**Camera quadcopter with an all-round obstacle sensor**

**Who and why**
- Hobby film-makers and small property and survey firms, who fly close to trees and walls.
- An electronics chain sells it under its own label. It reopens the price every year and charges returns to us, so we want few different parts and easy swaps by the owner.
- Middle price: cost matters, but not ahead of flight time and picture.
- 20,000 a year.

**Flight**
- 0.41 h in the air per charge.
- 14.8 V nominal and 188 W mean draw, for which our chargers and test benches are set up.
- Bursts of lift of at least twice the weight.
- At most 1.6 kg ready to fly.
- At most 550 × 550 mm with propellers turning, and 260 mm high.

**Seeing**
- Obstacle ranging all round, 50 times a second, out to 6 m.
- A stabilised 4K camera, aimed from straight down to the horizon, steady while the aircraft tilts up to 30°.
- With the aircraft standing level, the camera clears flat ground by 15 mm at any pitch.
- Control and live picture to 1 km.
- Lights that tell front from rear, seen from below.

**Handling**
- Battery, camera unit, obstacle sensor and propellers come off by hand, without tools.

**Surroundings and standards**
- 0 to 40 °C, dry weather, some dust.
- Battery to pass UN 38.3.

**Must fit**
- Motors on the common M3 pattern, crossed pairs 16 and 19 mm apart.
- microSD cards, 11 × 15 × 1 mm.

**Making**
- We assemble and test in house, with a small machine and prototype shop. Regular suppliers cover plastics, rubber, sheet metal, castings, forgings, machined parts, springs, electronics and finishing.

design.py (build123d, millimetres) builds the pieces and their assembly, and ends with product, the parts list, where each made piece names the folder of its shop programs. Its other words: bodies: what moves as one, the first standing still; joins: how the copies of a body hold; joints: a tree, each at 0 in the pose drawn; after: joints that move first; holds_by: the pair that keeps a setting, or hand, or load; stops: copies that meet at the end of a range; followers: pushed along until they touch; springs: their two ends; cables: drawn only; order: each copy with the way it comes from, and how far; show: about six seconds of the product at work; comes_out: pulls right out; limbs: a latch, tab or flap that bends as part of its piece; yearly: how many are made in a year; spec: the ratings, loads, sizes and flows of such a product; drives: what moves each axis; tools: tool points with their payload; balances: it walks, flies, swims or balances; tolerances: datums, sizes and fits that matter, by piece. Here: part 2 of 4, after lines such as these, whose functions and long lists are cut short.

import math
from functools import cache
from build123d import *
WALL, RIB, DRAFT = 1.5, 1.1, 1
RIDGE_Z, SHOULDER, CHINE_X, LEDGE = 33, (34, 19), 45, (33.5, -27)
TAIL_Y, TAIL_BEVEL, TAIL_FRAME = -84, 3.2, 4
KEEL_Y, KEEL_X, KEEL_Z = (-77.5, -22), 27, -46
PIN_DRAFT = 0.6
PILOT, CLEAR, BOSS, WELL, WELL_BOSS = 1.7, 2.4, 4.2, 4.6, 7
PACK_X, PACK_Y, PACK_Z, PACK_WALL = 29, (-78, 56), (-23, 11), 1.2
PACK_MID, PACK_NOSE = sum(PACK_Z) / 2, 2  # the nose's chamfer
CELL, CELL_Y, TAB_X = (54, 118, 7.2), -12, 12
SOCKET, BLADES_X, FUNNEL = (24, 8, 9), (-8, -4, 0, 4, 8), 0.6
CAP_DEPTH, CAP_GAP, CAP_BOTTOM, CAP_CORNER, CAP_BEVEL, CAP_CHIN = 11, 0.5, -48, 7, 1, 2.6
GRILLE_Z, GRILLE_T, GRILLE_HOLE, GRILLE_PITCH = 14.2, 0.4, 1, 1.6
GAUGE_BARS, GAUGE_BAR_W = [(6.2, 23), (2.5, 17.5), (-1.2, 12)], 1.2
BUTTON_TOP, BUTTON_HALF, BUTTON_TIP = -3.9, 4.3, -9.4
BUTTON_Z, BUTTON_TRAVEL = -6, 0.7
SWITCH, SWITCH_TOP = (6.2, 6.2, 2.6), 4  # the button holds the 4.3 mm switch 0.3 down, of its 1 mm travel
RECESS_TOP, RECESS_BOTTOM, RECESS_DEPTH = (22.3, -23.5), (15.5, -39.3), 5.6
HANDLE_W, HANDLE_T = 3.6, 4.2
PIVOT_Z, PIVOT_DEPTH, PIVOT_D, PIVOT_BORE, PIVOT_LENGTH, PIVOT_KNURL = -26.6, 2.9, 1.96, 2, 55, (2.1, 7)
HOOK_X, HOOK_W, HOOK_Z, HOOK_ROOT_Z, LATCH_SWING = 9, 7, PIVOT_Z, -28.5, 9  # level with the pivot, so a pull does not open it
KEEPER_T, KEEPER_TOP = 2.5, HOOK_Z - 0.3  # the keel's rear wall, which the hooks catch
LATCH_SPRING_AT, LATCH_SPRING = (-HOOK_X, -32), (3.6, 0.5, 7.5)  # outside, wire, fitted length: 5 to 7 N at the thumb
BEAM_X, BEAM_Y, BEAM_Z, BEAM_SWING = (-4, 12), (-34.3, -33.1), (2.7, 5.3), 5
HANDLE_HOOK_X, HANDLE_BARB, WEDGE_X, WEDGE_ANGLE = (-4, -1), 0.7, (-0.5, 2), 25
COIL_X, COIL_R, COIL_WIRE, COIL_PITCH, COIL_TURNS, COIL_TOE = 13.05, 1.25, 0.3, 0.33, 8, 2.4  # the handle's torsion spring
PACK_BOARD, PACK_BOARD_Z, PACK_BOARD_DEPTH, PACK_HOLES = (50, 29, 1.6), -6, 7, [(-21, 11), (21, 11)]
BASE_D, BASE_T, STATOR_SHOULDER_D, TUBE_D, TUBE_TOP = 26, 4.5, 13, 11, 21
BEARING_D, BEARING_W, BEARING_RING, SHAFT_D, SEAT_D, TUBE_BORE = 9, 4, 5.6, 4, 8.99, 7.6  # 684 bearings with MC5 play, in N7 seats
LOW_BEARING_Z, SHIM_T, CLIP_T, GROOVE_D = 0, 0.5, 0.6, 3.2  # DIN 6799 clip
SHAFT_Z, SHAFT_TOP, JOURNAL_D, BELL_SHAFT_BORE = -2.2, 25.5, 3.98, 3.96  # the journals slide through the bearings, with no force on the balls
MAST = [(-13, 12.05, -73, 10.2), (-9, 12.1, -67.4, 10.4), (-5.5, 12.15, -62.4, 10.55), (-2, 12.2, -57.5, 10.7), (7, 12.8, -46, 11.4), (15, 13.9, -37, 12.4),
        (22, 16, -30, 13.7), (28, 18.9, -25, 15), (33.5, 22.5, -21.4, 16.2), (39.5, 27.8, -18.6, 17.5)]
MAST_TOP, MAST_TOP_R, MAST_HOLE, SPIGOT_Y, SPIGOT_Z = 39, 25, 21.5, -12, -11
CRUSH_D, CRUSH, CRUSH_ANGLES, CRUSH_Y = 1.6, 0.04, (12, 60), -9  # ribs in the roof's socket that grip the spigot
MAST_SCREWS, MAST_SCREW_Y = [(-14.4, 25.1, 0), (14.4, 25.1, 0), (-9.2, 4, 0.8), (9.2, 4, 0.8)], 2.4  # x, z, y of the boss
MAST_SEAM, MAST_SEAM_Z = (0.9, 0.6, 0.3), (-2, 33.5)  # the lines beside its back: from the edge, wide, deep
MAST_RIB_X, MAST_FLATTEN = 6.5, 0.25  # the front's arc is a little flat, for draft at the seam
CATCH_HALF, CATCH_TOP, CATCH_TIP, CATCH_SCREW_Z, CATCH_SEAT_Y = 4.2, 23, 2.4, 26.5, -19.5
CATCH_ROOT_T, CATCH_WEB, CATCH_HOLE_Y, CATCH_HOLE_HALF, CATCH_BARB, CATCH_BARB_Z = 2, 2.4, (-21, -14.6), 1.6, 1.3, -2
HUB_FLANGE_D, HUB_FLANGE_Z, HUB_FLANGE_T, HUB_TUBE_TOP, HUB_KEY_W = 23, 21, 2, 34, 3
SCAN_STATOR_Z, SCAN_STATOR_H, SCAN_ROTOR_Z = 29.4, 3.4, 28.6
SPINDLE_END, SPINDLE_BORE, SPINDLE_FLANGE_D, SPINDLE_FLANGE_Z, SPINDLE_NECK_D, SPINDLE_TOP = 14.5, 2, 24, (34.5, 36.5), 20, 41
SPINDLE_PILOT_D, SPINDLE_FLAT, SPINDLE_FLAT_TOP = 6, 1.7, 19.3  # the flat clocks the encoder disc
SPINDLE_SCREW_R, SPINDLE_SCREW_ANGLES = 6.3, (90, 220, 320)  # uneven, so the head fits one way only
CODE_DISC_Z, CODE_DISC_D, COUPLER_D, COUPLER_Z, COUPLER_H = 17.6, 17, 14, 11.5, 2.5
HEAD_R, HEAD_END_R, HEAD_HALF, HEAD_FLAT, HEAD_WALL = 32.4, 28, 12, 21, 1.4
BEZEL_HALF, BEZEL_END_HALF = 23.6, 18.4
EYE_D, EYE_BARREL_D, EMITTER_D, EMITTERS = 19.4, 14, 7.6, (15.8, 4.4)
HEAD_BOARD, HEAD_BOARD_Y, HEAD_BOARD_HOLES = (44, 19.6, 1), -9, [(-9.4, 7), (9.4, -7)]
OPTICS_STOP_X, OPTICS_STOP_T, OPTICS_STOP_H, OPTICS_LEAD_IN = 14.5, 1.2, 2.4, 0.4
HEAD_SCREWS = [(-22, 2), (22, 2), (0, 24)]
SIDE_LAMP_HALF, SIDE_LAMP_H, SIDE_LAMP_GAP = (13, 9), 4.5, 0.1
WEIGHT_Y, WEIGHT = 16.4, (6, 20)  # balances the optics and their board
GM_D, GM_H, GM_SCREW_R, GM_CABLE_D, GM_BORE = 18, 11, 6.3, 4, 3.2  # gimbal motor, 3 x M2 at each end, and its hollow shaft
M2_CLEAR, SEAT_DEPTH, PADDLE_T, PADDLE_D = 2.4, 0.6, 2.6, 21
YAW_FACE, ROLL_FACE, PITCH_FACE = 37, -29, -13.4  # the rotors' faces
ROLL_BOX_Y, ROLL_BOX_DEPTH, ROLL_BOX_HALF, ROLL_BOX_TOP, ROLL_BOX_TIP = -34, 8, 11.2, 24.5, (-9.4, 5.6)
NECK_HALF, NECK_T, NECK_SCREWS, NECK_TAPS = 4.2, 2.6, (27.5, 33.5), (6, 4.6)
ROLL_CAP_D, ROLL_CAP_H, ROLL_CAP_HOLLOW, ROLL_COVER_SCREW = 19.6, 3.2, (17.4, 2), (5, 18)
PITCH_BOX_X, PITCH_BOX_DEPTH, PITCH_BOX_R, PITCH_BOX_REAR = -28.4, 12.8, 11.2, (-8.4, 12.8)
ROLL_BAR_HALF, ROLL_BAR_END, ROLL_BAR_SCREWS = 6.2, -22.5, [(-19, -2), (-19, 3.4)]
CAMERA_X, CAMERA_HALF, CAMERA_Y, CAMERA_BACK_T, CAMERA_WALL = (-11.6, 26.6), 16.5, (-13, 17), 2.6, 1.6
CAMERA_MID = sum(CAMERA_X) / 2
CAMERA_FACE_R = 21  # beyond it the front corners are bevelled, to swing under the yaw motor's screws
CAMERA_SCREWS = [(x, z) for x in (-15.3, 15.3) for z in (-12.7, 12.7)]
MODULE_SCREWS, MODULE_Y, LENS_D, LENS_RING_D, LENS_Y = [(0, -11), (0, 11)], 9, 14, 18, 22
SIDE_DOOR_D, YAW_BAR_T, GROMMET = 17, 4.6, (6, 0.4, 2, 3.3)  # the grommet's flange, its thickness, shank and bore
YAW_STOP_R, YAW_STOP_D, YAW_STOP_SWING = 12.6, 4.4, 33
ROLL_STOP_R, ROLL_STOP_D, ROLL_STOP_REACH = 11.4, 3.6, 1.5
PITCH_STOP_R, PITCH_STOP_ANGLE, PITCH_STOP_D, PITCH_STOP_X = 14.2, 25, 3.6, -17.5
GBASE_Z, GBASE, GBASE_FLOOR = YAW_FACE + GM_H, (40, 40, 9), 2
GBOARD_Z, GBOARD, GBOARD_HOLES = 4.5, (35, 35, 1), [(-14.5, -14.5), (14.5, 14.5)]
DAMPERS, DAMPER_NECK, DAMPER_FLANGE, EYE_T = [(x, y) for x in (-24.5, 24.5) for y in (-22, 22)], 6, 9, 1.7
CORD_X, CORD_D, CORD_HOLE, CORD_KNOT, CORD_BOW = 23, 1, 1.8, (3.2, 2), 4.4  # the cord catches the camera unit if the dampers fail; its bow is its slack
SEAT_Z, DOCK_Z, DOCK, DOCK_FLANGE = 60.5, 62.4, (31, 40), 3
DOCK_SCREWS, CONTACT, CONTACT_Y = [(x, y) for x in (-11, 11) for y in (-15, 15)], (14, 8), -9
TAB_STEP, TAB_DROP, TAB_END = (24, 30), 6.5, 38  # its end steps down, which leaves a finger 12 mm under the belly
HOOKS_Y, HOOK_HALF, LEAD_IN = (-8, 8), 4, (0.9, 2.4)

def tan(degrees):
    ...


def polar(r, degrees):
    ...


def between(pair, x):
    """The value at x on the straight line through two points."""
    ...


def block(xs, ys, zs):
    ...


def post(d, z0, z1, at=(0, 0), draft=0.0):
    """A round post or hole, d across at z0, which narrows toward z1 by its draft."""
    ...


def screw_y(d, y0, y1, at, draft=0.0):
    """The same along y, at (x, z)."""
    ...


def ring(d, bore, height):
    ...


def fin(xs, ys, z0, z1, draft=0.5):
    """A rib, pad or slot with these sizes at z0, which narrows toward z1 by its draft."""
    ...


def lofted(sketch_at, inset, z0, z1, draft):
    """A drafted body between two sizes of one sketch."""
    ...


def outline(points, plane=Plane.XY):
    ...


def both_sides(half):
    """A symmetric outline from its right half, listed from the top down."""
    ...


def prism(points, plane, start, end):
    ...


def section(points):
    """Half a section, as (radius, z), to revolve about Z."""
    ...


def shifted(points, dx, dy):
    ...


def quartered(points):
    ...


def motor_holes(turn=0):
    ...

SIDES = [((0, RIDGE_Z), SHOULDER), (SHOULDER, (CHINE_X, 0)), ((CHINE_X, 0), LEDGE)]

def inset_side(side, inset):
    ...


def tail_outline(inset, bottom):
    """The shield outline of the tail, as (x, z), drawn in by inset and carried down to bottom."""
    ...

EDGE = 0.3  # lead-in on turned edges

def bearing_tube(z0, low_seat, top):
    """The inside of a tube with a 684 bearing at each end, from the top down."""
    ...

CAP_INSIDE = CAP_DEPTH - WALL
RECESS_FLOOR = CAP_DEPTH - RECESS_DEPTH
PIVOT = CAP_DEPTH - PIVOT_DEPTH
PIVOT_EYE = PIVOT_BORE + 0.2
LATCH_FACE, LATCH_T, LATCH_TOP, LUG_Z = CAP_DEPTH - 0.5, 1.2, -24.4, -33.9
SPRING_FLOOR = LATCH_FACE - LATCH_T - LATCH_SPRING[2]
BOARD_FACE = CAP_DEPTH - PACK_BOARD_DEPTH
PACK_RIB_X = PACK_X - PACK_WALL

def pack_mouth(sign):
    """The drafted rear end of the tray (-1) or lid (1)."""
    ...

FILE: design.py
def pack_half(sign, wall=0.0):
    """The outside of the tray (-1) or lid (1), from their seam; with wall, the room in it."""
    (y0, y1), high = PACK_Y, PACK_Z[1] - PACK_MID
    body = fin((wall - PACK_X, PACK_X - wall), (y0 - 5, y1 - wall), 0, sign * (high - wall), 0.6)
    nose = y1 - PACK_NOSE - wall * math.sqrt(2)
    for x, z in ((-PACK_X, 0), (PACK_X, 0), (0, sign * high)):
        body = body.split(Plane((x, nose, z), z_dir=(x / PACK_X, 1, z / high + sign * 0.02)), Keep.BOTTOM)
    return body if wall else body.split(pack_mouth(sign), Keep.TOP)


def socket_notch(sign):
    w, _, h = SOCKET
    return fin((-w / 2 - 0.15, w / 2 + 0.15), (PACK_Y[1] - 3, PACK_Y[1] + 1), 0, sign * (h / 2 + 0.1), 0.6)


def pack_tongues(play=0.0):
    """The tray's tongues, which locate the lid; with play, its rebates."""
    return [block((s * (PACK_RIB_X - play), s * (PACK_RIB_X + 0.5 + play)), (PACK_Y[0] + 4 - play, PACK_Y[1] - 4 + play), (0, 0.8 + play)) for s in (-1, 1)]


def pack_shell(sign):
    with BuildPart() as part:
        add(pack_half(sign))
        add([pack_half(sign, PACK_WALL), socket_notch(sign)], mode=Mode.SUBTRACT)
        stop, deep = CELL_Y + CELL[1] / 2 + 0.4, sign * (PACK_Z[1] - PACK_MID - 0.5)
        add([fin((x - 0.45, x + 0.45), (stop, PACK_Y[1] - 0.7), sign * 0.5, deep, -0.5) & pack_half(sign, PACK_WALL / 2) for x in (-20, 20)])
        if sign < 0:
            add(pack_tongues())
        else:
            add(pack_tongues(0.1), mode=Mode.SUBTRACT)
    return part.part


def make_battery_tray():
    return pack_shell(-1)


def make_battery_lid():
    return pack_shell(1)


def cap_body(wall=0.0):
    def rim(inset, z):
        face = outline(tail_outline(TAIL_FRAME + CAP_GAP + inset, CAP_BOTTOM + inset))
        return Pos(0, 0, z) * face.fillet_2d(CAP_CORNER - inset, face.vertices().group_by(Axis.Y)[0]).outer_wire()

    lean = CAP_DEPTH * tan(DRAFT)
    levels = [(wall, -wall), (wall + lean, CAP_DEPTH - wall)] if wall else [(0, 0), (lean, CAP_DEPTH - CAP_BEVEL), (lean + CAP_BEVEL * 0.7, CAP_DEPTH)]
    chin = Plane((0, CAP_BOTTOM + CAP_CHIN + wall * math.sqrt(2), CAP_DEPTH), z_dir=(0, -1, 1))
    return Solid.make_loft([rim(*level) for level in levels], ruled=True).split(chin, Keep.BOTTOM)


def recess_outline(inset):
    (x0, z0), (x1, z1) = inset_side((RECESS_TOP, RECESS_BOTTOM), inset)
    return both_sides([(between(((z0, x0), (z1, x1)), z), z) for z in (RECESS_TOP[1] - inset, RECESS_BOTTOM[1] + inset)])


def grille_outline(inset):
    roof = inset_side(SIDES[0], TAIL_FRAME + CAP_GAP + 0.6 + inset)
    base, side = GRILLE_Z + inset, GRILLE_Z + inset + 0.8
    x = between([p[::-1] for p in roof], side)
    return both_sides([(0, between(roof, 0)), (x, side), (x, base)])


def button_outline(grow):
    with BuildSketch() as sketch:
        Polygon(*both_sides([(BUTTON_HALF - 1, BUTTON_TOP - 0.5), (0, BUTTON_TIP + 0.8)]), align=None)
        offset(amount=0.5 + grow)
    return sketch.sketch


def gauge_bars(grow):
    with BuildSketch() as sketch:
        for z, length in GAUGE_BARS:
            with Locations((0, z)):
                SlotOverall(length + 2 * grow, GAUGE_BAR_W + 2 * grow)
    return sketch.sketch


def cap_hollows():
    """The handle's recess, the latch spring's pocket and the room over the beam."""
    recess = Solid.extrude_taper(outline(recess_outline(0), Plane.XY.offset(RECESS_FLOOR)), (0, 0, RECESS_DEPTH + 1), -DRAFT)
    return [recess, post(LATCH_SPRING[0] + 0.4, SPRING_FLOOR, RECESS_FLOOR + 1, LATCH_SPRING_AT, -DRAFT), block(BEAM_X, BEAM_Y, (BEAM_Z[1], RECESS_FLOOR + 1))]


def cap_collar():
    """Carries the case's walls on to the cap's face, all round the board. The grille and the latch lie outside it.."""
    (low, high), top = PACK_Z, CAP_INSIDE + 0.3
    collar = fin((-PACK_X, PACK_X), PACK_Z, -0.3, top, -0.5) - fin((-PACK_RIB_X, PACK_RIB_X), (low + PACK_WALL, high - PACK_WALL), -0.4, top + 0.1)
    lean = (high - PACK_MID + 1) * tan(0.6)
    return collar - prism([(low - 1, -lean), (PACK_MID, 0), (high + 1, -lean), (high + 1, -1), (low - 1, -1)], Plane.YZ, -40, 40)


def make_battery_cap():
    screws, (tip, root), (far, near) = shifted(PACK_HOLES, 0, PACK_BOARD_Z), BEAM_X, BEAM_Y
    with BuildPart() as part:
        add(cap_body())
        add(cap_body(WALL), mode=Mode.SUBTRACT)
        extrude(outline(recess_outline(-1.3), Plane.XY.offset(RECESS_FLOOR - 1.3)), amount=RECESS_DEPTH + 0.5, taper=-DRAFT)
        add(post(LATCH_SPRING[0] + 2.6, SPRING_FLOOR - 1.1, RECESS_FLOOR, LATCH_SPRING_AT, -DRAFT))
        add([post(BOSS, BOARD_FACE, CAP_INSIDE + 0.3, p, -0.5) for p in screws])
        add(cap_collar())
        for s in (-1, 1):  # tongues that enter the case
            add(fin((s * (PACK_RIB_X - 1.2), s * (PACK_RIB_X + 0.3)), (PACK_MID - 11, PACK_MID + 11), 0, CAP_INSIDE + 0.3, -0.5))
            add(block((s * (PACK_RIB_X - 1.2), s * (PACK_RIB_X - 0.25)), (PACK_MID - 11, PACK_MID + 11), (-3, 0)))
        with BuildSketch(Plane.XY.offset(RECESS_FLOOR + 0.5)):  # room for the beam, the handle's hook and the latch's wedge
            add(outline([(tip - 0.6, near + 1.7), (tip - 0.6, far - 3.6), (WEDGE_X[1] + 0.6, far - 3.6), (WEDGE_X[1] + 0.6, far - 1), (root, far - 1), (root, near + 1.7)]))
        extrude(amount=-2.5, dir=(0, 0, 1), mode=Mode.SUBTRACT)
        add([block(BEAM_X, BEAM_Y, BEAM_Z), block((root, root + 2), (far - 1, near + 1), (BEAM_Z[0], RECESS_FLOOR - 1))])  # the beam and its root
        add(cap_hollows(), mode=Mode.SUBTRACT)
        add([post(PILOT, BOARD_FACE, CAP_DEPTH - 1, p, PIN_DRAFT) for p in screws], mode=Mode.SUBTRACT)
        with BuildSketch(Plane.XY.offset(RECESS_FLOOR)):  # slots for the latch's hooks
            with Locations((-HOOK_X, HOOK_ROOT_Z), (HOOK_X, HOOK_ROOT_Z)):
                Rectangle(HOOK_W + 1, RECESS_TOP[1] - 0.2 - HOOK_ROOT_Z, align=(Align.CENTER, Align.MIN))
        extrude(amount=-2, mode=Mode.SUBTRACT)
        with BuildSketch(Plane.XY.offset(CAP_DEPTH)):
            add([gauge_bars(0.1), button_outline(0.2), outline(grille_outline(1.2))])
        extrude(amount=-WALL, mode=Mode.SUBTRACT)
        extrude(outline([(-40, GRILLE_Z - 0.1), (40, GRILLE_Z - 0.1), (40, 40), (-40, 40)], Plane.XY.offset(CAP_DEPTH)), amount=-GRILLE_T, mode=Mode.SUBTRACT)
        add(Plane.YZ * post(PIVOT_BORE, -40, 40, (PIVOT_Z, PIVOT)), mode=Mode.SUBTRACT)
    return part.part


def grille_holes():
    roof, row_step = inset_side(SIDES[0], TAIL_FRAME + CAP_GAP + 1.8), GRILLE_PITCH * math.sin(math.radians(60))
    rows = [(GRILLE_Z + 1.5 + row * row_step, row % 2 / 2) for row in range(9)]
    return [((k + half) * GRILLE_PITCH, z) for z, half in rows for k in range(-20, 20) if z < between(roof, abs(k + half) * GRILLE_PITCH)]


def make_vent_grille():
    with BuildPart() as part:
        with BuildSketch():
            add(outline(grille_outline(0)))
            with Locations(*grille_holes()):
                Circle(GRILLE_HOLE / 2, mode=Mode.SUBTRACT)
        extrude(amount=GRILLE_T)
    return part.part


def make_gauge_window():
    with BuildPart() as part:
        with BuildSketch(Plane.XY.offset(CAP_INSIDE)):
            with Locations((0, GAUGE_BARS[1][0] + 0.4)):
                RectangleRounded(GAUGE_BARS[0][1] + 3, 10, 1)
        extrude(amount=-1.1)
        with BuildSketch(Plane.XY.offset(CAP_INSIDE)):
            add(gauge_bars(0))
        extrude(amount=WALL + 0.1)
    return part.part


def make_power_button():
    with BuildPart() as part:
        with BuildSketch(Plane.XY.offset(CAP_INSIDE)):
            add(button_outline(0))
        extrude(amount=WALL + 0.3)
        with BuildSketch(Plane.XY.offset(CAP_INSIDE)):
            add(button_outline(1))
        extrude(amount=-1)
        add(post(3, CAP_INSIDE - 1, BOARD_FACE + SWITCH_TOP, (0, BUTTON_Z)))  # presses the switch
    return part.part


def handle_hook():
    """As (height, z), from the bar's inner edge: the barb lies under the beam.."""
    bar, tip, seat = RECESS_BOTTOM[1] + 0.4 + HANDLE_W, BEAM_Y[0] + HANDLE_BARB, BEAM_Z[0]
    return [(bar, PIVOT), (bar + 0.1, seat), (tip, seat), (tip, seat - 0.5), (bar + 0.3, seat - 1.7), (bar - 1.2, seat + 0.2), (bar - 1.4, PIVOT)]


def make_battery_handle():
    inner = recess_outline(0.4 + HANDLE_W)
    opening = [(between([p[::-1] for p in inner[:2]], -20), -20), *inner[1:3], (between([p[::-1] for p in inner[2:]], -20), -20)]
    with BuildPart() as part:
        with BuildSketch(Plane.XY.offset(PIVOT)):
            add(outline(recess_outline(0.4)))
            add(outline(opening), mode=Mode.SUBTRACT)
        extrude(amount=HANDLE_T / 2, both=True, taper=DRAFT)
        add(block((-RECESS_TOP[0] + 2.3, RECESS_TOP[0] - 2.3), (-50, 0), (0, 20)), mode=Mode.INTERSECT)
        add(block((-30, 30), (PIVOT_Z, -20), (0, 20)) - Plane.YZ * post(HANDLE_T - 0.1, -30, 30, (PIVOT_Z, PIVOT)), mode=Mode.SUBTRACT)
        with BuildSketch(Plane.XY.offset(PIVOT + HANDLE_T / 2)):  # nail grip and side grooves
            with Locations((0, RECESS_BOTTOM[1] + 2.2)):
                SlotOverall(14, 1.2)
            for s in (-1, 1):
                with Locations((s * 16.4, -32)):
                    SlotOverall(7, 1, rotation=s * 66.7)
        extrude(amount=-0.8, mode=Mode.SUBTRACT)
        add(prism(handle_hook(), Plane.YZ, -10, 10) & fin(HANDLE_HOOK_X, (-45, -25), PIVOT, 0, 0.6))
        add(Plane.YZ * post(PIVOT_EYE, -30, 30, (PIVOT_Z, PIVOT)), mode=Mode.SUBTRACT)
    return part.part


def hook_profile():
    """As (height, z): the hook reaches through the cap and over the keel's rear wall; its root and the lug under it are its stops."""
    barb, top, back = PACK_Y[0] - KEEL_Y[0] - KEEPER_T - 0.4, LATCH_TOP, LATCH_FACE - 0.5
    root = [(LUG_Z, back), (LUG_Z, RECESS_FLOOR + 1.12), (HOOK_ROOT_Z, RECESS_FLOOR + 1), (HOOK_ROOT_Z, 3), (HOOK_Z, 0.6)]
    tooth = [(HOOK_Z, barb), (HOOK_Z - 1.6, barb - 0.05), (HOOK_Z - 1.6, barb - 0.6), (HOOK_Z + 0.1, barb - 2.9)]
    return [(top, back), *root, *tooth, (HOOK_Z + 0.9, barb - 2.9), (HOOK_Z + 1.9, 0.6), (HOOK_Z + 1.9, RECESS_FLOOR + 0.6), (top, RECESS_FLOOR + 1.6)]


def wedge_profile():
    """As (height, z), from the latch's top edge: along the panel's back, then down the face that bends the beam aside.."""
    back, tip, heel = LATCH_FACE - LATCH_T - 0.1, BEAM_Z[1] - 0.7, recess_outline(1.2 + HANDLE_W)[1][1]
    face = lambda z: (BEAM_Y[0] - 0.05 + (z - BEAM_Z[1]) * tan(WEDGE_ANGLE), z)
    return [(LATCH_TOP, back), face(back - 0.1), face(tip), (heel - 0.7, tip), (heel - 0.7, tip + 1), (heel, back + 0.4), (LATCH_TOP, back + 0.4)]


def coil_room(end=30):
    """In the back of the latch's panel, for the handle's spring."""
    return Plane.YZ * post(2 * COIL_R + COIL_WIRE + 0.3, HOOK_X + HOOK_W / 2 + 0.1, end, (PIVOT_Z, PIVOT))


def make_battery_latch():
    plate, top = recess_outline(1.2 + HANDLE_W), LATCH_TOP
    knee, bottom = PIVOT_Z - 1.2, plate[1][1]
    half = between([p[::-1] for p in plate[2:]], knee)
    tapering = lambda xs, zs: Plane.XZ * fin(xs, zs, -top, -bottom + 1, 0.6)
    with BuildPart() as part:
        add(tapering((-20, 20), (LATCH_FACE - LATCH_T - 0.1, LATCH_FACE + 0.1)))
        for x in (-HOOK_X, HOOK_X):
            add(prism(hook_profile(), Plane.YZ, -20, 20) & tapering((x - HOOK_W / 2, x + HOOK_W / 2), (-10, 20)))
            add(Plane.XZ * fin((x - 2.1, x + 2.1), (0, LATCH_FACE - LATCH_T + 0.03), -bottom, 0.6 - HOOK_ROOT_Z, 0.6), mode=Mode.SUBTRACT)  # cores the lug; the spring stands in the left one
        add(prism(both_sides([(half + 0.1, top), (half, knee), plate[2]]), Plane.XY, -10, CAP_DEPTH), mode=Mode.INTERSECT)
        add(block((-5.5, 5.5), (bottom, bottom + 1), (LATCH_FACE - 0.35, CAP_DEPTH)), mode=Mode.SUBTRACT)  # thumb notch
        add([coil_room(), *[Plane.YZ * post(PIVOT_EYE, s * 5, s * 30, (PIVOT_Z, PIVOT)) for s in (-1, 1)]], mode=Mode.SUBTRACT)
        add(prism(wedge_profile(), Plane.YZ, *WEDGE_X))
    return part.part


def latch_pin_profile():
    """As (radius, z); the thick end is knurled and bites into the cap."""
    r, (knurl_d, knurl_length), end = PIVOT_D / 2, PIVOT_KNURL, PIVOT_LENGTH
    return [(0, 0), (r - 0.2, 0), (r, 0.4), (r, end - knurl_length - 0.3), (knurl_d / 2, end - knurl_length), (knurl_d / 2, end), (0, end)]


def make_latch_pin():
    with BuildPart() as part:
        revolve(section(latch_pin_profile()), Axis.Z)
    return part.part


def make_latch_spring():
    d, wire, length = LATCH_SPRING
    return ring(d, d - 2 * wire, length)


def coil_legs():
    """The two legs, each from the coil to its tip, with z along the pin from the first turn: one lies on the floor of the recess, one under the handle's arm."""
    tips, legs = (Vector(-4.5, RECESS_FLOOR + COIL_WIRE / 2 - PIVOT), Vector(-1.9, (COIL_WIRE - HANDLE_T) / 2 - COIL_WIRE)), []
    angles = [math.degrees(math.atan2(tip.Y, tip.X) + s * math.acos(COIL_R / tip.length)) for s, tip in zip((1, -1), tips)]
    wound = (angles[1] - angles[0]) % 360 + 360 * (COIL_TURNS - 1)
    for tip, angle, z in zip(tips, angles, (0, wound / 360 * COIL_PITCH)):
        legs.append((Vector(*polar(COIL_R, angle), z), Vector(tip.X, tip.Y, z)))
    return legs, wound


def make_handle_spring():
    (floor_leg, arm_leg), _ = coil_legs()
    knee, r = arm_leg[1], COIL_WIRE / 2
    with BuildPart() as part:
        with Locations((0, 0, -r - 0.01)):
            add(ring(2 * COIL_R + COIL_WIRE + 0.02, 2 * COIL_R - COIL_WIRE - 0.02, knee.Z + COIL_WIRE + 0.02))
        for corners in (floor_leg, (*arm_leg, knee + Vector(0, 0, COIL_TOE))):
            with BuildLine() as path:
                FilletPolyline(*corners, radius=1.5 * COIL_WIRE) if corners[2:] else Line(*corners)
            with BuildSketch(Plane(corners[0], z_dir=corners[1] - corners[0])):
                Circle(r)
            sweep(path=path.line)
    return part.part


# ---------------------------------------------------------------- mast and scanner head
def mast_row(z):
    a, b = next((a, b) for a, b in zip(MAST, MAST[1:]) if z <= b[0])
    return [between(((a[0], p), (b[0], q)), z) for p, q in zip(a, b)]


@cache
def mast_body(side, wall=0.0):
    """The front (1) or rear (-1) half of the mast; with wall, the room in it."""
    rims = []
    for k, (z, r, back, half) in enumerate(MAST):
        a, b = MAST[max(k - 1, 0)], MAST[min(k + 1, len(MAST) - 1)]
        r, back, half = (v + s * wall * math.hypot(1, (b[i] - a[i]) / (b[0] - a[0])) for v, s, i in ((r, -1, 1), (back, 1, 2), (half, -1, 3)))
        if side > 0:
            edges = [Edge.make_three_point_arc((r, 0, z), (0, r - MAST_FLATTEN, z), (-r, 0, z))]
        else:
            edges = [Edge.make_tangent_arc((s * r, 0, z), (-s * tan(1 + max(k - 2, 0) / 4), -1, 0), (s * half, back, z)) for s in (1, -1)]
            edges.insert(1, Edge.make_line((half, back, z), (-half, back, z)))
        rims.append(Wire([*edges, Edge.make_line((-r, 0, z), (r, 0, z))]))
    body = Solid.make_loft(rims).split(Plane((0, 0, MAST_TOP - wall), z_dir=(0, side * tan(0.8), 1)), Keep.BOTTOM)
    return body if wall else body - (block((-40, 40), (-40, 40), (MAST_TOP - 5, MAST_TOP + 1)) - post(2 * MAST_TOP_R + 6, MAST_TOP - 5, MAST_TOP + 1, draft=31))


def mast_clearance(side):
    """What is cut from the foot of a mast half: it sits on the roof, and its spigot goes into the socket."""
    pitch = (RIDGE_Z - SHOULDER[1]) / SHOULDER[0]
    rim = lambda y, up: Wire.make_polygon([(0, y, up), (20, y, up - 20 * pitch), (20, y, -30), (-20, y, -30), (-20, y, up - 20 * pitch)])
    roof = Solid.make_loft([rim(SPIGOT_Y, 0), rim(-80, 68 * tan(0.7))], ruled=True)
    foot = prism([(0, SPIGOT_Z), (side * 80, SPIGOT_Z + 80 * tan(0.8)), (side * 80, -30), (-side, -30), (-side, SPIGOT_Z)], Plane.YZ, -20, 20)
    return [roof, foot] if side < 0 else [foot]


def mast_ribs(side):
    """Ribs along y that hold the scanner's hub, the coupler and the plug."""
    towards = Plane((0, 0, 0), x_dir=(1, 0, 0), z_dir=(0, -1, 0))
    rib = lambda x, zs, gap: towards * fin((x - RIB / 2, x + RIB / 2), zs, -side * gap, -side * 60, -0.5)
    shelf = [rib(x, (COUPLER_Z - 2.5, COUPLER_Z), 0.5).split(Plane.XY.offset(COUPLER_Z), Keep.BOTTOM) for x in (-3, 3)]
    return [*[rib(x, (HUB_FLANGE_Z - 2, HUB_FLANGE_Z + HUB_FLANGE_T + 1.6), 6.5) for x in (-MAST_RIB_X, MAST_RIB_X)], *shelf[:2 * (side > 0)]]


def catch_outline(grow):
    half, tip = CATCH_HALF + grow, CATCH_TIP - grow
    return both_sides([(half, CATCH_TOP + grow), (half, tip + 1.6), (CATCH_WEB / 2 + grow, tip)])


def catch_window(grow):
    return prism(catch_outline(grow), Plane.XZ, 20, 70)


def catch_sill():
    """The window's lower edge falls away inward, the way that the panel is pressed."""
    skin_at, inward = [(z, mast_row(z)[2]) for z in (CATCH_TIP, CATCH_TIP + 4)], Vector(0, *polar(1, -60))
    corners = [Vector(x * 1.02, between(skin_at, min(z, CATCH_TIP + 4)), min(z, CATCH_TIP + 4) - 0.05) - inward for x, z in catch_outline(0.2)]
    return Solid.extrude(Face(Wire.make_polygon(corners)), inward * 4)


def mast_wells():
    """The upper pair is open to the side, which leaves no feather edge."""
    r = WELL / 2 - 0.2
    scallops = [Plane.XZ * fin((x, x * 1.6), (z - r + 0.3, z + r - 0.3), -MAST_SCREW_Y, -30, -PIN_DRAFT) for x, z, _ in MAST_SCREWS[:2]]
    return [*[screw_y(2 * r, MAST_SCREW_Y, 30, (x, z), -PIN_DRAFT) for x, z, _ in MAST_SCREWS], *scallops]


def gate_relief(side):
    """Room in one half's seam for the other half's gate mark."""
    return block((side * 9, side * 14), (-0.7, 0.7), (SPIGOT_Z - 1, SPIGOT_Z + 3.8))


def mast_seams():
    (edge, wide, deep), rows = MAST_SEAM, [row for row in MAST if MAST_SEAM_Z[0] <= row[0] <= MAST_SEAM_Z[1]]
    line = [*[(half - edge, z) for z, _, _, half in rows], *[(half - edge - wide, z) for z, _, _, half in rows[::-1]]]
    return [prism([(s * x, z) for x, z in line], Plane.XZ, 15, 70) - mast_body(-1, deep) for s in (-1, 1)]


def mast_half(side):
    with BuildPart() as part:
        add(mast_body(side))
        add(mast_body(side, WALL), mode=Mode.SUBTRACT)
        with BuildPart():
            add(mast_ribs(side))
            add(post(HUB_FLANGE_D + 0.1, HUB_FLANGE_Z + CRUSH, HUB_FLANGE_Z + HUB_FLANGE_T - CRUSH), mode=Mode.SUBTRACT)  # the ribs' grooves grip the hub's flange
            if side < 0:
                add([screw_y(BOSS, -gap, -60, (x, z), -PIN_DRAFT) for x, z, gap in MAST_SCREWS])
                add(screw_y(BOSS, CATCH_SEAT_Y, -40, (0, CATCH_SCREW_Z), -0.5))
            else:
                add([screw_y(WELL_BOSS - 0.4, gap, 30, (x, z), -PIN_DRAFT) for x, z, gap in MAST_SCREWS])
                add(block((-HUB_KEY_W / 2 + 0.6, HUB_KEY_W / 2 - 0.6), (HUB_FLANGE_D / 2 - 1.2, 20), (HUB_FLANGE_Z, HUB_FLANGE_Z + HUB_FLANGE_T)))
            add(mast_body(side, WALL / 2), mode=Mode.INTERSECT)
        add([*mast_clearance(side), post(MAST_HOLE, MAST_TOP - 3, MAST_TOP + 1)], mode=Mode.SUBTRACT)
        add(gate_relief(side), mode=Mode.SUBTRACT)
        if side < 0:
            add([screw_y(PILOT, 0, -6.6, (x, z), PIN_DRAFT) for x, z, _ in MAST_SCREWS], mode=Mode.SUBTRACT)
            add([catch_window(0.2), catch_sill(), *mast_seams(), screw_y(PILOT, CATCH_SEAT_Y, CATCH_SEAT_Y - 5, (0, CATCH_SCREW_Z), PIN_DRAFT)], mode=Mode.SUBTRACT)
        else:
            add([*mast_wells(), *[screw_y(CLEAR, MAST_SCREW_Y, 0, (x, z)) for x, z, _ in MAST_SCREWS]], mode=Mode.SUBTRACT)
    return part.part


def make_mast_rear():
    return mast_half(-1)


def make_mast_front():
    return mast_half(1)


def catch_hook():
    """The web's lower edge and its hook, as (y, z) from the panel's tip forward. The barb lies under the root, so a pull does not open it; its sloping face draws the mast down."""
    stem, z = CATCH_HOLE_Y[0] + 0.2, CATCH_BARB_Z
    return [(mast_row(CATCH_TIP)[2] + WALL, CATCH_TIP), (stem, 0.9), (stem, z), (stem - CATCH_BARB, z - CATCH_BARB * tan(12)), (stem - CATCH_BARB, z - 1.4), (stem + 1, z - 4.8)]


def make_mast_catch():
    """The press panel: it bends at its root, and the barb on its web hooks under the roof."""
    back, front, tab, top = mast_row(CATCH_TOP)[2], CATCH_HOLE_Y[1] - 2, CATCH_SEAT_Y + CATCH_ROOT_T, CATCH_SCREW_Z + 2.6
    root = [(back + 1, CATCH_TOP - 0.05), (CATCH_SEAT_Y, CATCH_TOP + 0.3), (CATCH_SEAT_Y, top), (tab, top), (tab, CATCH_TOP - 1.9), (back - 0.6, CATCH_TOP - 2.2)]
    web = [*catch_hook(), (front - 1, CATCH_BARB_Z - 4.6), (front, CATCH_BARB_Z - 2.2), (front, 1), (back + 4, CATCH_TOP - 1.5), *[(mast_row(z)[2] + 1.1, z) for z in (CATCH_TOP - 1.5, 15, 7)]]
    tapering = lambda half, y: Plane.XZ * fin((-half, half), (-20, 40), -y, 10, 0.6)
    with BuildPart() as part:
        add(mast_body(-1))
        add(mast_body(-1, WALL), mode=Mode.SUBTRACT)
        add(catch_window(0), mode=Mode.INTERSECT)
        add([prism(root, Plane.YZ, -5, 5) & tapering(CATCH_HALF - 0.2, back - 1), prism(web, Plane.YZ, -5, 5) & tapering(CATCH_WEB / 2 - 0.02, web[0][0] - 1)])
        add(screw_y(CLEAR, CATCH_SEAT_Y, 0, (0, CATCH_SCREW_Z)), mode=Mode.SUBTRACT)
    return part.part


def make_scanner_hub():
    """Carries the stator and the spindle's bearings."""
    r, tube, z0, top = HUB_FLANGE_D / 2, TUBE_D / 2 - 0.015, HUB_FLANGE_Z, HUB_FLANGE_Z + HUB_FLANGE_T
    with BuildPart() as part:
        revolve(section([(r - EDGE, z0), (r, z0 + EDGE), (r, top - EDGE), (r - EDGE, top), (STATOR_SHOULDER_D / 2, top), (STATOR_SHOULDER_D / 2, SCAN_STATOR_Z), (tube, SCAN_STATOR_Z),
                         (tube, HUB_TUBE_TOP - EDGE), (tube - EDGE, HUB_TUBE_TOP), *bearing_tube(z0, z0 + BEARING_W, HUB_TUBE_TOP)]), Axis.Z)
        with BuildSketch(Plane.XY.offset(z0)):  # one notch for the key, one for the leads
            with PolarLocations(r, 2, 90):
                SlotCenterToCenter(4, HUB_KEY_W)
        extrude(amount=HUB_FLANGE_T, mode=Mode.SUBTRACT)
    return part.part


def make_scanner_spindle():
    r, (low, high), clip = JOURNAL_D / 2, SPINDLE_FLANGE_Z, HUB_FLANGE_Z - SHIM_T
    flange, neck, pilot, bore, top = SPINDLE_FLANGE_D / 2, SPINDLE_NECK_D / 2, SPINDLE_PILOT_D / 2, SPINDLE_BORE / 2, SPINDLE_TOP + HEAD_WALL
    with BuildPart() as part:
        revolve(section([(bore, SPINDLE_END), (r - 0.2, SPINDLE_END), (r, SPINDLE_END + 0.2), (r, clip - CLIP_T - 0.05), (GROOVE_D / 2, clip - CLIP_T - 0.05), (GROOVE_D / 2, clip), (r, clip), (r, low),
                         (flange - EDGE, low), (flange, low + EDGE), (flange, high), (neck, high), (neck, SPINDLE_TOP), (pilot, SPINDLE_TOP), (pilot, top - EDGE), (pilot - EDGE, top), (bore, top)]), Axis.Z)
        add([post(2, SPINDLE_TOP, low, p) for p in SPINDLE_SCREWS], mode=Mode.SUBTRACT)  # M2
        add(block((-r, r), (-r - 1, -SPINDLE_FLAT), (SPINDLE_END, SPINDLE_FLAT_TOP)), mode=Mode.SUBTRACT)
    return part.part


@cache
def head_body(sign, wall=0.0):
    """The base (-1) or cover (1) of the head; with wall, the room in it."""
    r, end, high, corner = HEAD_R - wall * 1.07, HEAD_END_R - wall * 0.7, HEAD_HALF - wall, 2 - wall
    with BuildPart() as part:
        with BuildSketch(Plane.XZ) as sketch:
            Polygon((0, 0), (r, 0), (end, high), (0, high), align=None)
            fillet(sketch.vertices().group_by(Axis.Y)[-1].sort_by(Axis.X)[-1], corner)
        revolve(axis=Axis.Z)
        split(bisect_by=Plane((0, wall - HEAD_FLAT, 0), z_dir=(0, 1, -tan(0.6))), keep=Keep.TOP)
    return part.part.solid() if sign > 0 else part.part.solid().mirror(Plane.XY)


def bezel_outline(grow):
    high = HEAD_HALF - HEAD_WALL - 0.2 + min(grow, 0.2)
    return both_sides([(BEZEL_END_HALF + grow, high), (BEZEL_HALF + grow, 0), (BEZEL_END_HALF + grow, -high)])


def side_lamp_cut(grow):
    return prism(both_sides([(SIDE_LAMP_HALF[0] + grow, grow - SIDE_LAMP_GAP), (SIDE_LAMP_HALF[1] + grow, -SIDE_LAMP_H - grow)]), Plane.YZ, 26.5, 40)


def bezel_cut():
    return prism(bezel_outline(0.15), Plane.XZ, HEAD_FLAT - 2.5, HEAD_FLAT + 1)


def pry_notch():
    """In the base's rim, opposite the lens."""
    return block((-3, 3), (HEAD_R - 3, HEAD_R + 1), (-0.6, 0))


def lamp_gate_reliefs():
    """In the cover's rim, over the side lamps' gate marks"""
    relief = block((HEAD_R - 3, HEAD_R + 1), (-1.5, 1.5), (0, 0.4))
    return [relief, relief.mirror(Plane.YZ)]


def head_wells():
    return [post(WELL, -HEAD_WALL, -HEAD_HALF - 1, p, -PIN_DRAFT) for p in HEAD_SCREWS]


def optics_stops(sign):
    """Ribs between the bezel's back and the board's face, which hold the optics in as the head spins."""
    floor = HEAD_HALF - HEAD_WALL
    rib = fin((OPTICS_STOP_X - OPTICS_STOP_T / 2, OPTICS_STOP_X + OPTICS_STOP_T / 2), (HEAD_WALL + 1.3 - HEAD_FLAT, HEAD_BOARD_Y - 0.05), sign * (floor + 0.3), sign * (floor - OPTICS_STOP_H))
    rib = rib.chamfer(OPTICS_LEAD_IN, None, rib.edges().filter_by(Axis.X).sort_by(Axis.Z, reverse=sign < 0)[:2])
    return [rib, rib.mirror(Plane.YZ)]


def head_half(sign):
    floor, weight_d = sign * (HEAD_HALF - HEAD_WALL), WEIGHT[0]
    with BuildPart() as part:
        add(head_body(sign))
        add(head_body(sign, HEAD_WALL), mode=Mode.SUBTRACT)
        add(bezel_cut(), mode=Mode.SUBTRACT)
        add(optics_stops(sign))
        add(post(weight_d + 2.6, floor - sign * 2.8, floor + sign * 0.3, (0, WEIGHT_Y), -DRAFT))  # cup of the balance weight
        add(post(weight_d + 0.1, floor, 0, (0, WEIGHT_Y)), mode=Mode.SUBTRACT)
        if sign > 0:  # bosses
            add([post(BOSS, 0, floor + 0.3, p, -0.5) for p in HEAD_SCREWS])
            add([post(PILOT, 0, 6, p, PIN_DRAFT) for p in HEAD_SCREWS], mode=Mode.SUBTRACT)
            add(block((-3, 3), (1 - HEAD_FLAT, 4 - HEAD_FLAT), (0, floor + 0.4)), mode=Mode.SUBTRACT)  # room for the bezel's gate mark
            add(lamp_gate_reliefs(), mode=Mode.SUBTRACT)
        else:  # screw wells and the spindle's holes
            add([post(WELL_BOSS, 0, floor - 0.3, p, -PIN_DRAFT) for p in HEAD_SCREWS])
            add([*head_wells(), *[post(CLEAR, 0, -6, p) for p in HEAD_SCREWS]], mode=Mode.SUBTRACT)
            add([post(d, floor, -HEAD_HALF, p) for d, p in ((SPINDLE_PILOT_D + 0.1, (0, 0)), *[(M2_CLEAR, p) for p in SPINDLE_SCREWS])], mode=Mode.SUBTRACT)
            add([side_lamp_cut(SIDE_LAMP_GAP), side_lamp_cut(SIDE_LAMP_GAP).mirror(Plane.YZ), pry_notch()], mode=Mode.SUBTRACT)
    return part.part


SPINDLE_SCREWS = [polar(SPINDLE_SCREW_R, angle) for angle in SPINDLE_SCREW_ANGLES]
EMITTER_PLACES = quartered([EMITTERS])


def make_head_base():
    return head_half(-1)


def make_head_cover():
    return head_half(1)

def make_head_bezel():
    """Drawn as seen from the tail, with z = 0 on the head's axis."""
    back, boss = HEAD_FLAT - HEAD_WALL - 1.3, -HEAD_BOARD_Y
    with BuildPart() as part:
        extrude(outline(bezel_outline(0), Plane.XY.offset(HEAD_FLAT)), amount=-HEAD_WALL - 0.2)
        loft([outline(bezel_outline(grow), Plane.XY.offset(z)) for grow, z in ((0.9, back), (0.3, back + 1.1))])  # flange
        add(block((-30, 30), (HEAD_WALL + 0.2 - HEAD_HALF, HEAD_HALF - HEAD_WALL - 0.2), (0, 30)), mode=Mode.INTERSECT)
        add([post(BOSS - 0.2, boss, back + 0.2, p, -0.5) for p in HEAD_BOARD_HOLES])
        add([post(PILOT, boss, back, p, PIN_DRAFT) for p in HEAD_BOARD_HOLES], mode=Mode.SUBTRACT)
        with BuildSketch(Plane.XY.offset(HEAD_FLAT)):
            Circle(EYE_D / 2 + 0.05)
            with Locations((-EMITTERS[0], 0), (EMITTERS[0], 0)):
                SlotCenterToCenter(2 * EMITTERS[1], EMITTER_D + 0.2, rotation=90)
        extrude(amount=-1, mode=Mode.SUBTRACT)
        add([post(EYE_BARREL_D + 0.2, back, HEAD_FLAT), *[post(EMITTER_D - 1.4, back, HEAD_FLAT, p) for p in EMITTER_PLACES]], mode=Mode.SUBTRACT)
    return part.part


def make_side_lamp():
    with BuildPart() as part:
        add(head_body(-1))
        add(head_body(-1, HEAD_WALL), mode=Mode.SUBTRACT)
        add(side_lamp_cut(0), mode=Mode.INTERSECT)
    return part.part


# ---------------------------------------------------------------- gimbal
CAST_DRAFT, CORE_DRAFT = 1.5, 3
PADDLE_TOP = YAW_FACE + SEAT_DEPTH
NECK_Y = ROLL_BOX_Y - ROLL_BOX_DEPTH + NECK_T  # where the roll housing's neck meets the yaw arm
ROLL_STATOR = ROLL_BOX_Y - (ROLL_FACE - GM_H)
ROLL_BAR_Y = ROLL_FACE - SEAT_DEPTH + PADDLE_T
PITCH_RIM = PITCH_BOX_X + PITCH_BOX_DEPTH
CAMERA_RIM = CAMERA_Y[0] + CAMERA_BACK_T
CAMERA_W = CAMERA_X[1] - CAMERA_X[0]
PITCH_SEAT = PITCH_FACE - CAMERA_MID


def rotor_holes(z0, z1, turn):
    return [post(GM_CABLE_D + 0.5, z0, z1), *[post(M2_CLEAR, z0, z1, p) for p in motor_holes(turn)]]


def drilled(blank, holes):
    with BuildPart() as part:
        add(blank)
        add(holes, mode=Mode.SUBTRACT)
    return part.part


def yaw_arm_casting():
    tab, heel = YAW_STOP_D / 2 + 1.2, PADDLE_TOP - YAW_BAR_T
    bar = [(NECK_Y + 2, PADDLE_TOP), (1 - PADDLE_D / 2, PADDLE_TOP), (1 - PADDLE_D / 2, PADDLE_TOP - PADDLE_T), (-3 - PADDLE_D / 2, heel), (NECK_Y + 10, heel), (NECK_Y + 2, heel - 4)]
    with BuildPart() as part:
        with BuildSketch(Plane.XY.offset(PADDLE_TOP)) as plan:
            Circle(PADDLE_D / 2)
            Rectangle(2 * NECK_HALF, -NECK_Y - 3, align=(Align.CENTER, Align.MAX))
            fillet([v for v in plan.vertices() if -11 < v.Y < -8], 4)
            RectangleRounded(2 * tab, YAW_STOP_R + tab, 1.2, align=(Align.CENTER, Align.MIN))
        extrude(amount=-PADDLE_T)
        add(prism(bar, Plane.YZ, -10, 10) & fin((-NECK_HALF, NECK_HALF), (NECK_Y, 0), PADDLE_TOP, ROLL_BOX_TOP, CAST_DRAFT))
        add(fin((-NECK_HALF, NECK_HALF), (NECK_Y, NECK_Y + 5), PADDLE_TOP, ROLL_BOX_TOP + 0.3, CAST_DRAFT))
        add(post(YAW_STOP_D, PADDLE_TOP, GBASE_Z + GBASE_FLOOR - 0.3, (0, YAW_STOP_R), CAST_DRAFT))  # runs in the base's slot
        add(post(GM_D + 0.2, YAW_FACE, PADDLE_TOP), mode=Mode.SUBTRACT)
    return part.part


def make_yaw_arm():
    return drilled(yaw_arm_casting(), [*rotor_holes(YAW_FACE, 30, 30), *[screw_y(d, NECK_Y - 1, NECK_Y + deep, (0, z)) for z, tap in zip(NECK_SCREWS, NECK_TAPS) for d, deep in ((2, tap), (1.6, tap + 1.2))]])  # M2


def roll_box_outline(inset=0.0):
    r, (tip_y, tip_r) = ROLL_BOX_HALF, ROLL_BOX_TIP
    lean = math.degrees(math.asin((r - tip_r) / -tip_y))
    r, tip_r, top = r - inset, tip_r - inset, ROLL_BOX_TOP - inset
    (x0, y0), (xm, ym), (x1, y1) = polar(r, -lean), polar(r, -lean / 2), polar(tip_r, -lean)
    with BuildSketch() as sketch:
        with BuildLine():
            FilletPolyline((r, 0), (r, top), (-r, top), (-r, 0), radius=max(2.2 - inset, 1.2))
            ThreePointArc((-r, 0), (-xm, ym), (-x0, y0))
            Line((-x0, y0), (-x1, tip_y + y1))
            ThreePointArc((-x1, tip_y + y1), (0, tip_y - tip_r), (x1, tip_y + y1))
            Line((x1, tip_y + y1), (x0, y0))
            ThreePointArc((x0, y0), (xm, ym), (r, 0))
        make_face()
    return sketch.sketch


def roll_housing_casting():
    """Drawn as seen from the tail, with z = 0 in its open rim."""
    seat = lambda y: ROLL_BOX_Y - NECK_Y - (PADDLE_TOP - y) * tan(CAST_DRAFT)
    neck = [(ROLL_BOX_TOP - 1, seat(ROLL_BOX_TOP - 1)), (PADDLE_TOP, seat(PADDLE_TOP)), (PADDLE_TOP, ROLL_BOX_DEPTH), (ROLL_BOX_TOP - 1, ROLL_BOX_DEPTH)]
    gusset = [(12, ROLL_STATOR), (ROLL_BOX_TOP - 1, 2.8), (ROLL_BOX_TOP - 1, ROLL_STATOR)]
    with BuildPart() as part:
        extrude(roll_box_outline(), amount=ROLL_BOX_DEPTH, taper=CAST_DRAFT)
        extrude(roll_box_outline(1.4), amount=ROLL_STATOR, taper=CORE_DRAFT, mode=Mode.SUBTRACT)
        add(prism(neck, Plane.YZ, -NECK_HALF, NECK_HALF))
        add(post(4.4, 0, ROLL_STATOR + 0.2, ROLL_COVER_SCREW, -CORE_DRAFT))
        add(prism(gusset, Plane.YZ, -10, 10) & fin((-NECK_HALF - 1.4, NECK_HALF + 1.4), (0, 30), ROLL_STATOR, 0, CORE_DRAFT))
        add(post(ROLL_CAP_D + 0.1, ROLL_BOX_DEPTH - 0.5, ROLL_BOX_DEPTH), mode=Mode.SUBTRACT)
    return part.part


def make_roll_housing():
    holes = [*rotor_holes(ROLL_STATOR, ROLL_BOX_DEPTH, 30), *[post(M2_CLEAR, 4, ROLL_BOX_DEPTH, (0, z)) for z in NECK_SCREWS]]
    return drilled(roll_housing_casting(), [*holes, post(2, 0, 4, ROLL_COVER_SCREW), post(1.6, 4, 5.6, ROLL_COVER_SCREW)])  # M2


def make_roll_cover():
    """Closes the front of the roll housing."""
    with BuildPart() as part:
        with BuildSketch():
            add(roll_box_outline())
            Circle(ROLL_STOP_R + ROLL_STOP_D / 2 + 0.5, mode=Mode.SUBTRACT)
            with Locations((0, 10.5)):
                Rectangle(30, 30, align=(Align.CENTER, Align.MAX), mode=Mode.SUBTRACT)
            with Locations(ROLL_COVER_SCREW):
                Circle(M2_CLEAR / 2, mode=Mode.SUBTRACT)
            with Locations((0, ROLL_BOX_TOP - 2)):
                SlotOverall(12, 3, rotation=90, mode=Mode.SUBTRACT)
        extrude(amount=-1.2)
    return part.part


def make_roll_cap():
    r, inner, deep = ROLL_CAP_D / 2, ROLL_CAP_HOLLOW[0] / 2, ROLL_CAP_HOLLOW[1]
    with BuildPart() as part:
        revolve(section([(0, deep), (inner, deep), (inner, 0), (r - 0.2, 0), (r, 0.2), (r, ROLL_CAP_H - 0.6), (r - 0.5, ROLL_CAP_H - 0.1), (0.6, ROLL_CAP_H + 0.3), (0, ROLL_CAP_H - 0.3)]), Axis.Z)
    return part.part


def roll_arm_casting():
    """Drawn as seen from the tail, with z = 0 on its front."""
    heel = [(PITCH_RIM, 0), (ROLL_BAR_END + 0.3, (ROLL_BAR_END + 0.3 - PITCH_RIM) * tan(CAST_DRAFT)), (ROLL_BAR_END + 0.3, 1), (PITCH_RIM, 1)]
    with BuildPart() as part:
        with BuildSketch():
            with Locations((ROLL_BAR_END / 2, 0.7)):
                RectangleRounded(-ROLL_BAR_END, 2 * ROLL_BAR_HALF, 1.5)
            Circle(PADDLE_D / 2)
            RectangleRounded(ROLL_STOP_D + 2, ROLL_STOP_R + ROLL_STOP_D / 2 + 0.6, 2, align=(Align.CENTER, Align.MIN))
        extrude(amount=PADDLE_T)
        add(post(ROLL_STOP_D, PADDLE_T, ROLL_BAR_Y - ROLL_BOX_Y + ROLL_STOP_REACH, (0, ROLL_STOP_R), CAST_DRAFT))  # swings between the roll housing's walls
        add(prism(heel, Plane.XZ, -ROLL_BAR_HALF + 0.5, ROLL_BAR_HALF - 1.9))
        add(post(GM_D + 0.2, PADDLE_T - SEAT_DEPTH, PADDLE_T), mode=Mode.SUBTRACT)
    return part.part


def make_roll_arm():
    return drilled(roll_arm_casting(), [*rotor_holes(0, PADDLE_T, 30), *[post(M2_CLEAR, -1, PADDLE_T, p) for p in ROLL_BAR_SCREWS]])


def pitch_box_outline(inset=0.0, rear=0.0):
    r, (low, high), y = PITCH_BOX_R - inset, PITCH_BOX_REAR, ROLL_BAR_Y + rear + inset
    top, bottom = (polar(r, 90 * s - math.degrees(math.atan((z - s * PITCH_BOX_R) / -ROLL_BAR_Y))) for s, z in ((1, high), (-1, low)))
    with BuildSketch() as sketch:
        with BuildLine():
            ThreePointArc(bottom, (r, 0), top)
            FilletPolyline(top, (y, high - inset), (y, low + inset), bottom, radius=1.2)
        make_face()
    return sketch.sketch


def pitch_box_room(wall=1.5):
    return lofted(lambda inset: pitch_box_outline(inset, 2.7), wall, 0, wall + 0.5 - PITCH_BOX_DEPTH, CORE_DRAFT)


def pitch_housing_casting():
    """Drawn as seen from the right, with z = 0 in its open rim."""
    seat = PITCH_FACE - GM_H - PITCH_RIM
    with BuildPart() as part:
        add(lofted(pitch_box_outline, 0, 0, -PITCH_BOX_DEPTH, CAST_DRAFT))
        add(post(2 * PITCH_BOX_R + 1.4, 0, -5.4, draft=CAST_DRAFT))
        add(pitch_box_room(), mode=Mode.SUBTRACT)
        add(post(GM_D + 1.4, seat, 1 - PITCH_BOX_DEPTH))
    return part.part


PITCH_VENT = (-16, -5.8)  # the hole in the housing's top


def make_pitch_housing():
    tapped = [Plane.YZ * post(2, ROLL_BAR_Y - 1, ROLL_BAR_Y + 6, (z, x - PITCH_RIM)) for x, z in ROLL_BAR_SCREWS]  # M2
    holes = [post(M2_CLEAR, -8, -PITCH_BOX_DEPTH, p) for p in motor_holes()]
    return drilled(pitch_housing_casting(), [*holes, *tapped, screw_y(3.5, 8, 14, PITCH_VENT)])


def side_opening():
    """The opening in the right wall, through which the pitch rotor's screws and the memory card go."""
    return Plane.YZ * post(SIDE_DOOR_D, CAMERA_W / 2 - 3, 40, (0, CAMERA_RIM), -CAST_DRAFT)


def camera_case_casting():
    """Drawn as seen from the tail, with z = 0 in its open rim."""
    depth, wall = CAMERA_Y[1] - CAMERA_RIM, CAMERA_WALL
    pad, (lug_y, lug_z) = PITCH_SEAT + 4, polar(PITCH_STOP_R, PITCH_STOP_ANGLE)
    with BuildPart() as part:
        with BuildSketch():
            RectangleRounded(CAMERA_W, 2 * CAMERA_HALF, 2.6)
        extrude(amount=-depth, taper=CAST_DRAFT)
        add(post(2 * CAMERA_FACE_R, -depth, 0, draft=-45), mode=Mode.INTERSECT)
        add(Plane.YZ * post(GM_D, PITCH_SEAT, 1.2 - CAMERA_W / 2, (0, CAMERA_RIM), -CORE_DRAFT))
        add(Plane.YZ * post(PITCH_STOP_D, 1.2 - CAMERA_W / 2, PITCH_STOP_X - CAMERA_MID, (lug_z, CAMERA_RIM - lug_y), CAST_DRAFT))  # meets the pitch housing
        add(post(LENS_RING_D, 1 - depth, CAMERA_RIM - LENS_Y, draft=CAST_DRAFT))
        with BuildSketch():
            Rectangle(CAMERA_W - 2 * wall, 2 * (CAMERA_HALF - wall))
            with Locations(*[(x * 1.11, y * 1.13) for x, y in CAMERA_SCREWS]):
                RectangleRounded(8, 8, 2, mode=Mode.SUBTRACT)
        extrude(amount=wall - depth, taper=2, mode=Mode.SUBTRACT)
        add(prism([(-CAMERA_W / 2 + 1, -1), (pad + (-1 - CAMERA_RIM) * -tan(1), -1), (pad + (depth - 1 + CAMERA_RIM) * tan(1), 1 - depth), (-CAMERA_W / 2 + 1, 1 - depth)], Plane.XZ, -10.8, 10.8))
        add([post(4.4, CAMERA_RIM - MODULE_Y, 1 - depth, p, -CORE_DRAFT) for p in MODULE_SCREWS])
        add([fin((x - 1.5, x + 1.5), (y, y * 1.33), CAMERA_RIM - MODULE_Y, 1 - depth, -CORE_DRAFT) for x, y in MODULE_SCREWS])
        add([post(LENS_D + 0.3, CAMERA_RIM - LENS_Y, wall + 1 - depth, draft=-CORE_DRAFT / 2), side_opening()], mode=Mode.SUBTRACT)
    return part.part


def make_camera_case():
    seat = CAMERA_RIM - MODULE_Y
    tapped = [post(d, z, z - deep, p) for points, z in ((CAMERA_SCREWS, 0), (MODULE_SCREWS, seat)) for p in points for d, deep in ((2, 4), (1.6, 5.6))]  # M2
    rotor = [Plane.YZ * post(d, PITCH_SEAT, PITCH_SEAT + 5, (z, CAMERA_RIM - y)) for d, (y, z) in ((GM_CABLE_D + 0.5, (0, 0)), *[(M2_CLEAR, p) for p in motor_holes()])]
    return drilled(camera_case_casting(), [*tapped, *rotor])


def camera_back_casting():
    with BuildPart() as part:
        with BuildSketch():
            RectangleRounded(CAMERA_W, 2 * CAMERA_HALF, 2.6)
        extrude(amount=CAMERA_BACK_T)
        chamfer(part.edges().group_by(Axis.Z)[-1], 0.8)
        with BuildSketch(Plane.XY.offset(CAMERA_BACK_T)):  # cooling grooves
            for s in (-1, 1):
                with Locations((s * 6.3, 8.2), (s * 6.3, -8.2)), GridLocations(0, 2.2, 1, 3):
                    Rectangle(4.6, 0.9)
                with Locations((s * 6.3, 0)):
                    Rectangle(0.9, 6.6)
                with Locations((s * 12.3, 0)), GridLocations(0, 2.1, 1, 5):
                    Rectangle(4.8, 0.9)
        extrude(amount=-0.6, mode=Mode.SUBTRACT)
        add([post(4.4, CAMERA_BACK_T - 1.2, CAMERA_BACK_T, p) for p in CAMERA_SCREWS], mode=Mode.SUBTRACT)
    return part.part


def make_camera_back():
    return drilled(camera_back_casting(), [post(M2_CLEAR, 0, CAMERA_BACK_T, p) for p in CAMERA_SCREWS])


def damper_ears(root):
    with BuildSketch() as sketch:
        for x, y in DAMPERS:
            with Locations((x * (1 + root) / 2, y * (1 + root) / 2)):
                SlotCenterToCenter(math.hypot(x, y) * (1 - root), DAMPER_FLANGE + 1, rotation=math.degrees(math.atan2(y, x)))
        with Locations((CORD_X - 3, 0)):  # the cord's lug
            SlotCenterToCenter(6, 6)
        with Locations(*DAMPERS):
            Circle(DAMPER_NECK / 2, mode=Mode.SUBTRACT)
    return sketch.sketch


def gimbal_base_casting():
    w, length, h = GBASE
    with BuildPart() as part:
        extrude(damper_ears(0.6), amount=EYE_T, dir=(0, 0, 1))
        with BuildSketch():
            RectangleRounded(w + 0.4, length + 0.4, 6)
        extrude(amount=h, taper=CAST_DRAFT)
        with BuildSketch(Plane.XY.offset(h)):
            RectangleRounded(w - 2.8, length - 2.8, 4.4)
        extrude(amount=GBASE_FLOOR - h, taper=CORE_DRAFT, mode=Mode.SUBTRACT)
        add([post(4.6, GBOARD_Z, 1, p, -CORE_DRAFT) for p in GBOARD_HOLES])
        with BuildSketch():
            SlotArc(Edge.make_circle(YAW_STOP_R, start_angle=90 - YAW_STOP_SWING, end_angle=90 + YAW_STOP_SWING), YAW_STOP_D + 0.4)
        extrude(amount=GBASE_FLOOR, dir=(0, 0, 1), mode=Mode.SUBTRACT)
    return part.part


def make_gimbal_base():
    return drilled(gimbal_base_casting(), [post(CORD_HOLE, 0, EYE_T, (CORD_X, 0)), *rotor_holes(0, GBASE_FLOOR, 30), *[post(2, 0, GBOARD_Z, p) for p in GBOARD_HOLES]])  # M2


def make_gimbal_cover():
    """Its two wells press the driver board onto the base."""
    w, length, h = GBASE
    board_top, top = GBOARD_Z + GBOARD[2], h + 1.4
    with BuildPart() as part:
        with BuildSketch(Plane.XY.offset(h + 0.2)):
            RectangleRounded(w, length, 5.8)
            with Locations((0, CONTACT_Y - 3)):
                SlotOverall(9, 4, mode=Mode.SUBTRACT)
        extrude(amount=1.2)
        add([post(6.4, board_top, top, p, -DRAFT) for p in GBOARD_HOLES])
        add([post(d, z, top, p, -DRAFT) for p in GBOARD_HOLES for d, z in ((4.3, board_top + 1.4), (M2_CLEAR, board_top))], mode=Mode.SUBTRACT)
    return part.part


def seat_windows():
    """They form the undersides of the lips, each with a ramp at its mouth."""
    x, lip, half, (rise, run) = DOCK[0] / 2, DOCK_Z - SEAT_Z + 1.7, HOOK_HALF + 0.3, LEAD_IN
    under = lambda y: prism([(y - half - 1, -1), (y - half - 1, lip + rise), (y - half, lip + rise), (y - half + run, lip), (y + half + 1, lip), (y + half + 1, -1)], Plane.YZ, -30, 30)
    return [fin((s * (x + 0.3), s * (x + DOCK_FLANGE + 0.2)), (y - half, y + half), lip + rise, -1, -DRAFT) & under(y) for s in (-1, 1) for y in HOOKS_Y]


def tab_underside():
    """As (y, z), from the plate's front edge."""
    return [(DOCK[1] / 2, 0), (TAB_STEP[0], 0), (TAB_STEP[1], -TAB_DROP), (TAB_END, -TAB_DROP)]
